We need an earth bar for the bottom of low-voltage switchboards. Our panel-builder customers bring every protective earth in the cabinet to it, and on some sites it doubles as the neutral (PE/PEN). They work to IEC 61439-1, on 400 V, 50 Hz systems, indoors and dry. The cabinet is 1,200 mm wide and already has two copper angles, each with a flat 40 x 40 mm pad centred on one M10 bolt. The bolts are 1,060 mm apart, give or take 1 mm. They fit 24 mm washers and tighten to 28 Nm. Copper conductors get clamped on anywhere along the length, and the clamps take flat conductors 5 or 10 mm thick and up to 100 mm wide. Fitters clean joints with an abrasive pad and nothing else, so no jointing paste.

It has to carry 1,100 A all day in 35 °C air without passing 65 °C, and survive a 50 kA fault for 1 s. A phase conductor may run parallel 300 mm away. Builders will put up with three extra supports between the angles, no more. Someone will lean on the middle before those supports are in, so allow 400 N there without a permanent bend. One fitter holds it up while starting the bolts: keep it under 9 kg.

We expect about 3,000 a year and I'd like factory cost under €120 each, fasteners not included. We're an ordinary switchgear-accessories works: sheet metal, machining, sawing, presses and assembly in house, with outside suppliers for metal stock, castings, mouldings, plating and heat treatment.

---

**What the cabinet asks of the bar**

Three load cases matter.

- Continuous current: 1,100 A as PEN, at no more than 30 K above the air.
- Fault: 50 kA for 1 s, which heats the metal and, with a phase 300 mm away, pushes on it. I size for 60 kA to leave margin.
- Handling: 400 N at mid-span, with only the two end bolts holding the bar.

The bolts, pads, washers and clamp range are fixed. The material, section, length, holes and finish are mine to choose.

**Choosing a section that carries, stiffens and can still be lifted**

1. **One straight flat bar, bolted at both ends.** Conductors must clamp on anywhere, so the section stays the same between the two end holes. A bar with a row of tapped holes would fix the conductor positions and cut the section at each hole.

2. **Copper, not aluminium.** An aluminium bar of 100 x 10 mm would carry the current and weigh far less. But its oxide insulates and re-forms at once, so every clamp and both end pads would need paste or plating. The fitters have only an abrasive pad. Copper against copper works with that. I choose Cu-ETP, drawn hard to R300, with a yield point of at least 250 MPa.

3. **80 x 10 mm.** DIN 43671 gives 1,240 A for this bar, bare, at 65 °C in 35 °C air. Other sections scale roughly with the square root of area times perimeter.
   - 60 x 10 mm: 1,240 x √(600 x 140 / (800 x 180)) = about 950 A. Too little.
   - 100 x 5 mm: about 1,060 A, just short. It also has nothing in hand under the fitter: 400 N x 1,060 / 4 = 106,000 Nmm, over a section modulus of 417 mm³, is 254 MPa before its own weight.
   - 100 x 10 mm: carries plenty, but weighs about 9.8 kg and costs a quarter more copper.
   - 80 x 10 mm: the same lean gives 106,000 / 1,333 = 80 MPa, plus about 7 MPa from its own weight.

4. **Long edges left at 0.5 mm radius.** This is what the drawing die leaves, and it takes only about 0.2 mm² from the section.

**Landing on two pads that are never exactly 1,060 mm apart**

5. **One plain 11.5 mm hole at each end, on the centre line, 1,060 mm apart.** Two M10 bolts in 11.5 mm holes accept 1.5 mm of pitch error. The angles may use 1 mm and I allow the drilling 0.3 mm, so 1.3 mm is needed. Holes of 11 mm would accept only 1.0 mm. Slots would also fit, but they take more work than a drilled hole and take away washer seat.

6. **Hole centres 20 mm from the ends, so the bar is 1,100 mm long.** The bar then ends level with the outer edge of each pad and uses all of it. Contact is 40 x 40 less the 12 mm hole mouth, or 1,487 mm². A hole 13 mm from the end would still seat the washer, but would lose about a fifth of that contact. A longer bar would add copper that does no work. The ends stay 50 mm inside the cabinet's overall width on each side.

7. **Both mouths of each hole chamfered 0.25 mm.** A burr would hold the joint faces apart. The mouth becomes 12 mm across, which leaves the washer a ring of π/4 x (24² − 12²) = 339 mm². At 28 Nm the bolt pulls about 14 kN (torque / (0.2 x 10 mm)), so the ring sees about 41 MPa, well below yield.

**Living through the fault**

8. **Heat is settled at the hole.** Beside it (80 − 11.5) x 10 = 685 mm² remain. At 60 kA that is 88 A/mm². With resistivity 0.0203 µΩm and heat capacity 3.45 J/cm³K, one second warms the copper there by about 45 K. Along the plain bar it is about 33 K.

9. **Magnetic force is left to supports, not to a thicker bar.** At 60 kA the first peak is about 132 kA, so a parallel phase 300 mm away pushes with 2 x 10⁻⁷ x 132,000² / 0.3 = 11.6 kN per metre. If the phase lies above the bar, its thin way, that would bend the open 1,060 mm span far past yield. With supports every 450 mm the stress is 11.6 x 450² / 8 / 1,333 = 220 MPa, below 250. Two supports, evenly spaced, bring the spans down to about 353 mm.

**Keeping the copper bare**

10. **No plating and no sleeve.** The bar sits at earth potential, so it needs no insulation from the frame. The cabinet is dry, and the fitter cleans each contact area anyway. Tin would add an outside step and a cost to a part whose price is mostly copper.

**Making it**

- **Stock:** drawn flat bar to EN 13601, bought straight from the mill. The faces and long edges need no further work. Cutting strips from plate would add two long cuts and lose the drawn edges.
- **Length:** cold-sawn square against a stop, to 1,100 ±1 mm. The year's need is about 23.5 t, enough to ask the mill for a suitable length. A 5,550 mm length gives five bars with 50 mm left for saw cuts and trimming; a 6,000 mm length would leave 500 mm.
- **Holes:** drilled in a jig that sets the pitch, square to the face. A punching tool for 10 mm copper would be quicker, but 6,000 holes a year are few to pay for it.
- **Edges and finish:** a countersink touches both mouths of each hole, the sawn ends are brushed free of burrs by hand, and the bar is degreased and packed with padding.
- **Bought parts:** only the copper stock. Bolts, washers, angles, clamps and supports belong to the panel builder.

**Fitting it in the cabinet**

1. Isolate the switchboard and check that the bar is straight.
2. Rub the oxide from the pads and from the underside of the bar at both ends.
3. Lay the bar on both angles and fit both bolts loosely, with spring washers to keep the joint tight as it warms and cools.
4. Tighten both to 28 Nm.
5. Where a phase runs alongside, fit the two intermediate supports.
6. Clean the bar where each clamp goes, clamp on the conductors and test continuity to the frame.

To remove it, isolate, take off the conductors, supports and bolts, and lift it straight up.

**Check against the brief**

- **1,100 A at 65 °C in 35 °C air:** to be tested. The standard's table gives 1,240 A, but for a bar standing on edge in open air; this one lies flat in a closed cabinet and sheds its heat less well. The density beside a hole is 1,100 / 685 = 1.6 A/mm².
- **50 kA for 1 s:** the bar's heating is met. Even at 60 kA it reaches about 65 + 45 = 110 °C beside a hole, against the 200 °C IEC 60865-1 recommends for bare copper. One M10 lap taking the whole fault to the frame is to be tested.
- **No more than three extra supports:** met with two, by static calculation; the shock of a real fault is to be tested.
- **400 N at mid-span:** met, at about 87 MPa against 250 MPa.
- **Under 9 kg:** met, at 7.85 kg (878 cm³ x 8.94 g/cm³).
- **M10 bolts at 1,060 ±1 mm, 24 mm washers, 40 mm pads:** met. Each washer seats whole, and each pad is covered but for a strip about 2 mm wide at worst.
- **Clamps for 5 or 10 mm flat conductors up to 100 mm wide:** met, at 80 x 10 mm along the bar.
- **Cabinet 1,200 mm wide:** met, at 1,100 mm.
- **IEC 61439-1:** not shown yet. Temperature rise and the protective circuit's short-circuit strength have to be verified with the bar in the customer's cabinet.
- **Clean joints without paste:** met by bare copper on copper.
- **3,000 a year:** suits mill stock, sawing and jig drilling.
- **€120 each:** not costed. The narrower section, bare finish, ordered stock length and lack of a punching tool serve it.

Three trade-offs remain. Without supports the bar must not run parallel to a phase at this fault level, so the fitting instructions have to say so. It sags about 12 mm under the leaning fitter, though it springs back. A single bolt at each end also gives less contact than a four-bolt end would; the cabinet's angles set that.

design.py (build123d, millimetres) builds the pieces and their assembly, and ends with product, the parts list, where each made piece names the folder of its shop programs. Its other words: bodies: what moves as one, the first standing still; order: each copy with the way it comes from, and how far; stands: false if it is held, hung or bolted down; mounted: what a wall, door or bench holds; part_of: the larger machine; yearly: how many are made in a year; spec: the ratings, loads, sizes and flows of such a product; tools: tool points with their payload.

FILE: design.py
"""PE/PEN busbar for a low-voltage switchboard 1200 wide: bare copper, bolted on at both ends."""
from build123d import *


# Drawn flat bar to EN 13601; conductor clamps and supports for 80 x 10 bar fit anywhere along it
LENGTH = 1100  # the sawn ends are brushed free of burrs by hand and drawn sharp
WIDTH = 80
THICKNESS = 10
EDGE_RADIUS = 0.5  # left on the long edges by the drawing die

# One fixing hole at each end, on the centre line
HOLE_D = 11.5  # clears an ISO 4017 M10 bolt
HOLE_FROM_END = 20  # leaves a whole seat for a washer 24 across
HOLE_PITCH = LENGTH - 2 * HOLE_FROM_END
HOLE_CHAMFER = 0.25  # both mouths are deburred so that the joint lies flat


def make_busbar():
    """Along x, centred, with its underside on z = 0."""
    with BuildPart() as busbar:
        with BuildSketch(Plane.YZ):
            RectangleRounded(WIDTH, THICKNESS, EDGE_RADIUS, align=(Align.CENTER, Align.MIN))
        extrude(amount=LENGTH / 2, both=True)
        with GridLocations(HOLE_PITCH, 0, 2, 1):
            Hole(HOLE_D / 2)
        chamfer(busbar.edges(Select.LAST).filter_by(GeomType.CIRCLE), HOLE_CHAMFER)
    return busbar.part


if __name__ == "__main__":
    assembly = Compound(children=[
        Location((0, 0, 0)) * make_busbar(),  # Busbar-1
    ])

product = {
    "name": "PE/PEN copper busbar",
    "yearly": 3000,
    "part_of": "low-voltage switchboard",
    # Cu-ETP drawn hard to R300, yield 250 MPa or more; the grade's name carries no temper
    "pieces": {"Busbar": {"folder": "busbar", "material": "copper ETP", "finish": "copper"}},
    "bodies": {"bar": ["Busbar-1"]},
    "order": [{"put": ["Busbar-1"]}],
    "stands": False,
    "mounted": ["Busbar-1"],  # on the switchboard's two angles, by its M10 bolts at 28 Nm with spring washers
    "spec": {
        "size": [LENGTH, WIDTH, THICKNESS],
        "grams": 7850,
        "mates": [
            ["Busbar-1", f"bar {WIDTH}x{THICKNESS}"],
            ["Busbar-1", f"holes {HOLE_PITCH}"],  # for the two M10 bolts of the switchboard's angles
            # The underside of each end lies flat on its angle, under one bolt
            *[["Busbar-1", "bolted lap on angle", [side * HOLE_PITCH / 2, 0, 0], [0, 0, -1]] for side in (-1, 1)],
        ],
        "swap": {"pull": [0, 0, 1], "grip": "Busbar-1", "live": False, "tools": True},
        # A fitter leans on the middle
        "loads": [{"on": "Busbar-1", "newtons": 400, "way": [0, 0, -1], "at": [0, 0, THICKNESS]}],
        "volts": 400,  # of the system; the bar itself is at earth potential
        "hz": 50,
        "amps": 1240,  # DIN 43671: bare bar at 65 C in air at 35 C
        # For 1 s. Where a phase runs alongside, 300 away, the switchboard clamps the bar every 450 or less
        "ka": 60,
        "watts_lost": 49,
        "cooling": "AN",
        "ip": 0,  # bare: the enclosure protects it
    },
}
